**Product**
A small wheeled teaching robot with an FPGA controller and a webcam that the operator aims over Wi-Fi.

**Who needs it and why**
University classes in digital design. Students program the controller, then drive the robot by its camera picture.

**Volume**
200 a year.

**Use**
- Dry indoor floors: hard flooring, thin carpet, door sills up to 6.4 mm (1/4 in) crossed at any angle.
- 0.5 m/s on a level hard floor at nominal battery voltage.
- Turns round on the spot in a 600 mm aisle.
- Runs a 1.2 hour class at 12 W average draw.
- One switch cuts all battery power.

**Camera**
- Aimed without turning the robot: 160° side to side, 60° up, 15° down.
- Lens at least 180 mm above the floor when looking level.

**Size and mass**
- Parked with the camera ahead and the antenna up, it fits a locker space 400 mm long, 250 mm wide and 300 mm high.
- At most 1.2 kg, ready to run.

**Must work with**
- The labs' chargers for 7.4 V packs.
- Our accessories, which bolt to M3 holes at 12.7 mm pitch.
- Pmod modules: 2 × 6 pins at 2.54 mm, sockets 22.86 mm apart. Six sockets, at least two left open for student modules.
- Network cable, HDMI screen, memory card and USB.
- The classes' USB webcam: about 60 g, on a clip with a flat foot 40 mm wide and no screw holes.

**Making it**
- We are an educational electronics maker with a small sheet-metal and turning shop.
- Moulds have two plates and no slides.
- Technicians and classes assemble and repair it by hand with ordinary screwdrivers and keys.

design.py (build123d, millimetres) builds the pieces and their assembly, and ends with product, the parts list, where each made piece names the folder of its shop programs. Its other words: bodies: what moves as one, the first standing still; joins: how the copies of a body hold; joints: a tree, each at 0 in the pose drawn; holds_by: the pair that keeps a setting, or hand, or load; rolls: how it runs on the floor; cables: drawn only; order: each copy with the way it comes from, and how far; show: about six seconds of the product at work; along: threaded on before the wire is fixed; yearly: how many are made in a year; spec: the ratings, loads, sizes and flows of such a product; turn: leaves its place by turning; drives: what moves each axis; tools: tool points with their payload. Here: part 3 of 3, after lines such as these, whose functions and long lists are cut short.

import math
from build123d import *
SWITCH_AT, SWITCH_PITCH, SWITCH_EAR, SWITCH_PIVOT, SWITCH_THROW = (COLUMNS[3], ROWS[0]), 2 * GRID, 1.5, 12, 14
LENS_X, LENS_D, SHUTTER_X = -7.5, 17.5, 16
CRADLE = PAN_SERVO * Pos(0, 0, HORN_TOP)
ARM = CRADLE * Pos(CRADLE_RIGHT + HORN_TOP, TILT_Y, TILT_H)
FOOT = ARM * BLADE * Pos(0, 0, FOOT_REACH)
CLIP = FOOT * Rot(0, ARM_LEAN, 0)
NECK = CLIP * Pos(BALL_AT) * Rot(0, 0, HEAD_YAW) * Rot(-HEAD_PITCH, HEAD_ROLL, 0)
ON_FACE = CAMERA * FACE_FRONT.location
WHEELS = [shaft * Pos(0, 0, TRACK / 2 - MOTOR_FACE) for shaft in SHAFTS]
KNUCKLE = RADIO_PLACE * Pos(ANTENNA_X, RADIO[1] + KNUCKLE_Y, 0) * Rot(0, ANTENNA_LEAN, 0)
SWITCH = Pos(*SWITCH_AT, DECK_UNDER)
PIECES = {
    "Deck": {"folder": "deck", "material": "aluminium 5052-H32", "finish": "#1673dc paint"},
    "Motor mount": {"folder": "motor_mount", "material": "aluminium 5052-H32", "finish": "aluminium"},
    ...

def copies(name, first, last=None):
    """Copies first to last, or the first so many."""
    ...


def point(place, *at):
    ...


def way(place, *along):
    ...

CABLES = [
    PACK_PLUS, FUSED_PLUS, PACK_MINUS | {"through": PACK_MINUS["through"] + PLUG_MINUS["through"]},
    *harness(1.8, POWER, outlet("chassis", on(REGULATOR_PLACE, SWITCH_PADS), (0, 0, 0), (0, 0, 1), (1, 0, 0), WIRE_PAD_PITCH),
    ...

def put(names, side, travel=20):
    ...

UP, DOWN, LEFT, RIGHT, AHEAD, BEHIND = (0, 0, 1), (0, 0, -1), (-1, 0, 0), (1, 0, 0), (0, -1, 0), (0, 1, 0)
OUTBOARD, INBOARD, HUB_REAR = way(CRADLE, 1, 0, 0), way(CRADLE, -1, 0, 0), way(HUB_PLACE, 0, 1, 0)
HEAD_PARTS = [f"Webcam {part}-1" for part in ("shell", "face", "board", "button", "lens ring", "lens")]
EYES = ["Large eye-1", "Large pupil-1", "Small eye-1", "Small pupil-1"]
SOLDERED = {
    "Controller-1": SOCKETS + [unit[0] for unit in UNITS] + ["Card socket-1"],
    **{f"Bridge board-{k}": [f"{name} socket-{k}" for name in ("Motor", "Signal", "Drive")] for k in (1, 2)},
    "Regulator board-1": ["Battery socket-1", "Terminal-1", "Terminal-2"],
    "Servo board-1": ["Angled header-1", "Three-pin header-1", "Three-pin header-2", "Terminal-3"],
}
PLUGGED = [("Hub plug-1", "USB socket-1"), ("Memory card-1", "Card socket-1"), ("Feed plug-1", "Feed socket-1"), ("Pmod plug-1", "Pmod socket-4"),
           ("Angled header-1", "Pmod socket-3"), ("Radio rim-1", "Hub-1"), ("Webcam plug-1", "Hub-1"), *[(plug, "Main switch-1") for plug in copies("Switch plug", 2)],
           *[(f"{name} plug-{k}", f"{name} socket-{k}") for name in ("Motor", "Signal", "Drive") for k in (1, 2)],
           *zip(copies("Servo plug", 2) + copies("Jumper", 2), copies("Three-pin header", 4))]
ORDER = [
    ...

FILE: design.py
    {"group": "regulator", "steps": [{"put": ["Regulator board-1"]}, put(SOLDERED["Regulator board-1"], UP)]},
    put("@controller", UP, 40), put("@regulator", UP), put(copies("Board screw", 6), UP),
    {"group": "servo board", "steps": [{"put": ["Servo board-1"]}, put(SOLDERED["Servo board-1"], UP)]},
    put("@servo board", BEHIND, 10), put("Servo board screw-1", UP),
    put("Hub-1, Hub rim-1", UP), put("Servo regulator-1", UP), {"put": ["Cross tie-1"], "in_place": "tied"}, {"put": ["Long tie-1"], "in_place": "tied"},
    {"group": "radio", "steps": [{"put": ["Radio-1", "Radio rim-1"]}, put("Antenna base-1, Antenna-1", HUB_REAR)]}, put("@radio", HUB_REAR),
    put("Cradle-1", UP), put("Bright horn screw-1, Horn screw-1", UP),
    put("Servo-2, Servo horn-2", OUTBOARD, 40), put(copies("Bracket screw", 5, 8), OUTBOARD), put(copies("Nut", 5, 8), INBOARD, 8),
    put("Camera arm-1", OUTBOARD), put(copies("Horn screw", 2, 3), OUTBOARD),
    put(["Webcam foot-1", "Webcam clip-1", *HEAD_PARTS], way(FOOT, 0, 0, 1), 40), {"put": ["Front camera tie-1", "Rear camera tie-1"], "in_place": "tied"},
    put(EYES[:2], way(ON_FACE, 0, 0, 1)), put(EYES[2:], way(ON_FACE, 0, 0, 1)),
    *[put(copies(f"{name} plug", 2), DOWN) for name in ("Motor", "Signal", "Drive")], put(copies("Switch plug", 2), RIGHT, 10),
    put("Pmod plug-1", BEHIND), put(copies("Servo plug", 2) + ["Feed plug-1"], UP), put("Hub plug-1", RIGHT), put("Webcam plug-1", HUB_REAR),
    {"put": ["Battery plug-1", "Battery sleeve-1"], "path": [[0, 8, 0], [0, 0, 20]]},
    {"put": ["Edge tie-1", "Switch tie-1", "Lead tie-1", "Cradle tie-1", "Plug tie-1", *copies("Coil tie", 2), *copies("Battery tie", 2)], "in_place": "tied"},
]

product = {
    "name": "Wheeled FPGA robot with webcam",
    "yearly": 200,
    "pieces": PIECES,
    "bodies": {
        "chassis": ["Deck-1"],
        "left wheel": ["Wheel-1", "Wheel hub-1", "Set screw-1", "Tyre-1", "Gearmotor shaft-1"],
        "right wheel": ["Wheel-2", "Wheel hub-2", "Set screw-2", "Tyre-2", "Gearmotor shaft-2"],
        "cradle": ["Servo horn-1", "Cradle-1", "Bright horn screw-1", "Horn screw-1", "Servo-2", *copies("Bracket screw", 5, 8), *copies("Nut", 5, 8), "Cradle tie-1"],
        "arm": ["Servo horn-2", "Camera arm-1", "Horn screw-2", "Horn screw-3", "Webcam foot-1", "Front camera tie-1", "Rear camera tie-1"],
        "clip": ["Webcam clip-1"],
        "head": HEAD_PARTS + EYES,
        "antenna": ["Antenna-1"],
        "switch lever": ["Switch lever-1"],
    },
    "joins": [
        *[[part, board, "solder"] for board, parts in SOLDERED.items() for part in parts],
        *[[plug, socket, "press"] for plug, socket in PLUGGED],  # held by their sprung contacts, and pulled by hand
        ["Battery plug-1", "Battery socket-1", "snap"],
        *[[f"Wheel-{k}", f"Wheel hub-{k}", "overmould"] for k in (1, 2)],
        *[[f"Tyre-{k}", f"Wheel-{k}", "press"] for k in (1, 2)],  # stretched over the rim by hand
        ["Webcam lens-1", "Webcam lens ring-1", "glue"], ["Webcam lens ring-1", "Webcam board-1", "glue"], ["Webcam board-1", "Webcam shell-1", "glue"],
        ["Large eye-1", "Webcam face-1", "glue"], ["Small eye-1", "Webcam face-1", "glue"],
        *[[strap, held, "tie"] for strap in copies("Battery strap", 2) for held in ("Battery-1", "Deck-1")],  # closed by hook and loop
        *[[tie, held, "tie"] for tie in ("Front camera tie-1", "Rear camera tie-1") for held in ("Webcam foot-1", "Camera arm-1")],
        *[[tie, held, "tie"] for tie in ("Cross tie-1", "Long tie-1") for held in ("Hub-1", "Deck-1")], ["Long tie-1", "Servo regulator-1", "tie"],
        *[[tie, "Deck-1", "tie"] for tie in ("Edge tie-1", "Switch tie-1", "Fuse tie-1", "Plug tie-1", *copies("Battery tie", 2))],
        ["Fuse tie-1", "Fuse holder-1", "tie"], ["Plug tie-1", "Battery sleeve-1", "tie"], ["Cradle tie-1", "Cradle-1", "tie"],
    ],
    "joints": [
        {"name": "left wheel", "type": "hinge", "on": "chassis", "moves": "left wheel", "at": point(WHEELS[0], 0, 0, 0), "axis": RIGHT},
        {"name": "right wheel", "type": "hinge", "on": "chassis", "moves": "right wheel", "at": point(WHEELS[1], 0, 0, 0), "axis": RIGHT},
        {"name": "pan", "type": "hinge", "on": "chassis", "moves": "cradle", "at": point(CRADLE, 0, 0, 0), "axis": UP, "range": [-90, 90]},
        # The controller's limits are set short of the servo's case in front and of the sockets behind.
        {"name": "tilt", "type": "hinge", "on": "cradle", "moves": "arm", "at": point(ARM, 0, 0, 0), "axis": OUTBOARD, "range": [-100, 22]},
        {"name": "clip", "type": "hinge", "on": "arm", "moves": "clip", "at": point(CLIP, 0, 0, 0), "axis": way(CLIP, 0, 1, 0), "range": [-105, 45],
         "holds_by": ["Webcam clip-1", "Webcam foot-1"]},
        {"name": "neck", "type": "ball", "on": "clip", "moves": "head", "at": point(NECK, 0, 0, 0), "axis": way(NECK, 0, 0, 1),
         "range": {"tilt": [-14, 14], "lean": [-14, 14], "turn": [-180, 180]}, "holds_by": ["Webcam shell-1", "Webcam clip-1"]},
        {"name": "antenna", "type": "hinge", "on": "chassis", "moves": "antenna", "at": point(KNUCKLE, 0, 0, 0), "axis": way(KNUCKLE, -1, 0, 0), "range": [0, 90],
         "holds_by": ["Antenna-1", "Antenna base-1"]},
        {"name": "main switch", "type": "hinge", "on": "chassis", "moves": "switch lever", "at": point(SWITCH, 0, 0, -SWITCH_PIVOT), "axis": AHEAD,
         "range": [0, 2 * SWITCH_THROW], "holds_by": ["Switch lever-1", "Main switch-1"]},
    ],
    "drives": [
        {"joint": "left wheel", "by": ["Gearmotor-1", "Gearmotor shaft-1"], "rated": 0.12, "peak": 0.45, "speed": 900},
        {"joint": "right wheel", "by": ["Gearmotor-2", "Gearmotor shaft-2"], "rated": 0.12, "peak": 0.45, "speed": 900},
        {"joint": "pan", "by": ["Servo-1", "Servo horn-1"], "rated": 0.12, "peak": 0.34, "speed": 260},
        {"joint": "tilt", "by": ["Servo-2", "Servo horn-2"], "rated": 0.12, "peak": 0.34, "speed": 260},
    ],
    "tools": [{"on": "Webcam lens-1", "at": point(ON_FACE, LENS_X, 0, 0), "payload_kg": 0}],  # the webcam is its only load
    "rolls": {"along": AHEAD, "wheels": [["left wheel", "Tyre-1"], ["right wheel", "Tyre-2"]]},
    "cables": CABLES,
    "order": ORDER,
    "show": [
        {"move": {"roll": 250}, "seconds": 1.5},
        {"move": {"pan": 60, "tilt": 15}, "seconds": 1},
        {"move": {"pan": -50, "tilt": -50}, "seconds": 1.5},
        {"move": {"pan": 0, "tilt": 0}, "seconds": 1},
        {"move": {"roll": 0}, "seconds": 1.5},
    ],
    "spec": {"grams": 1100, "size": [None, None, None], "volts": 7.4, "watts": 12, "run_hours": 1.2},
}
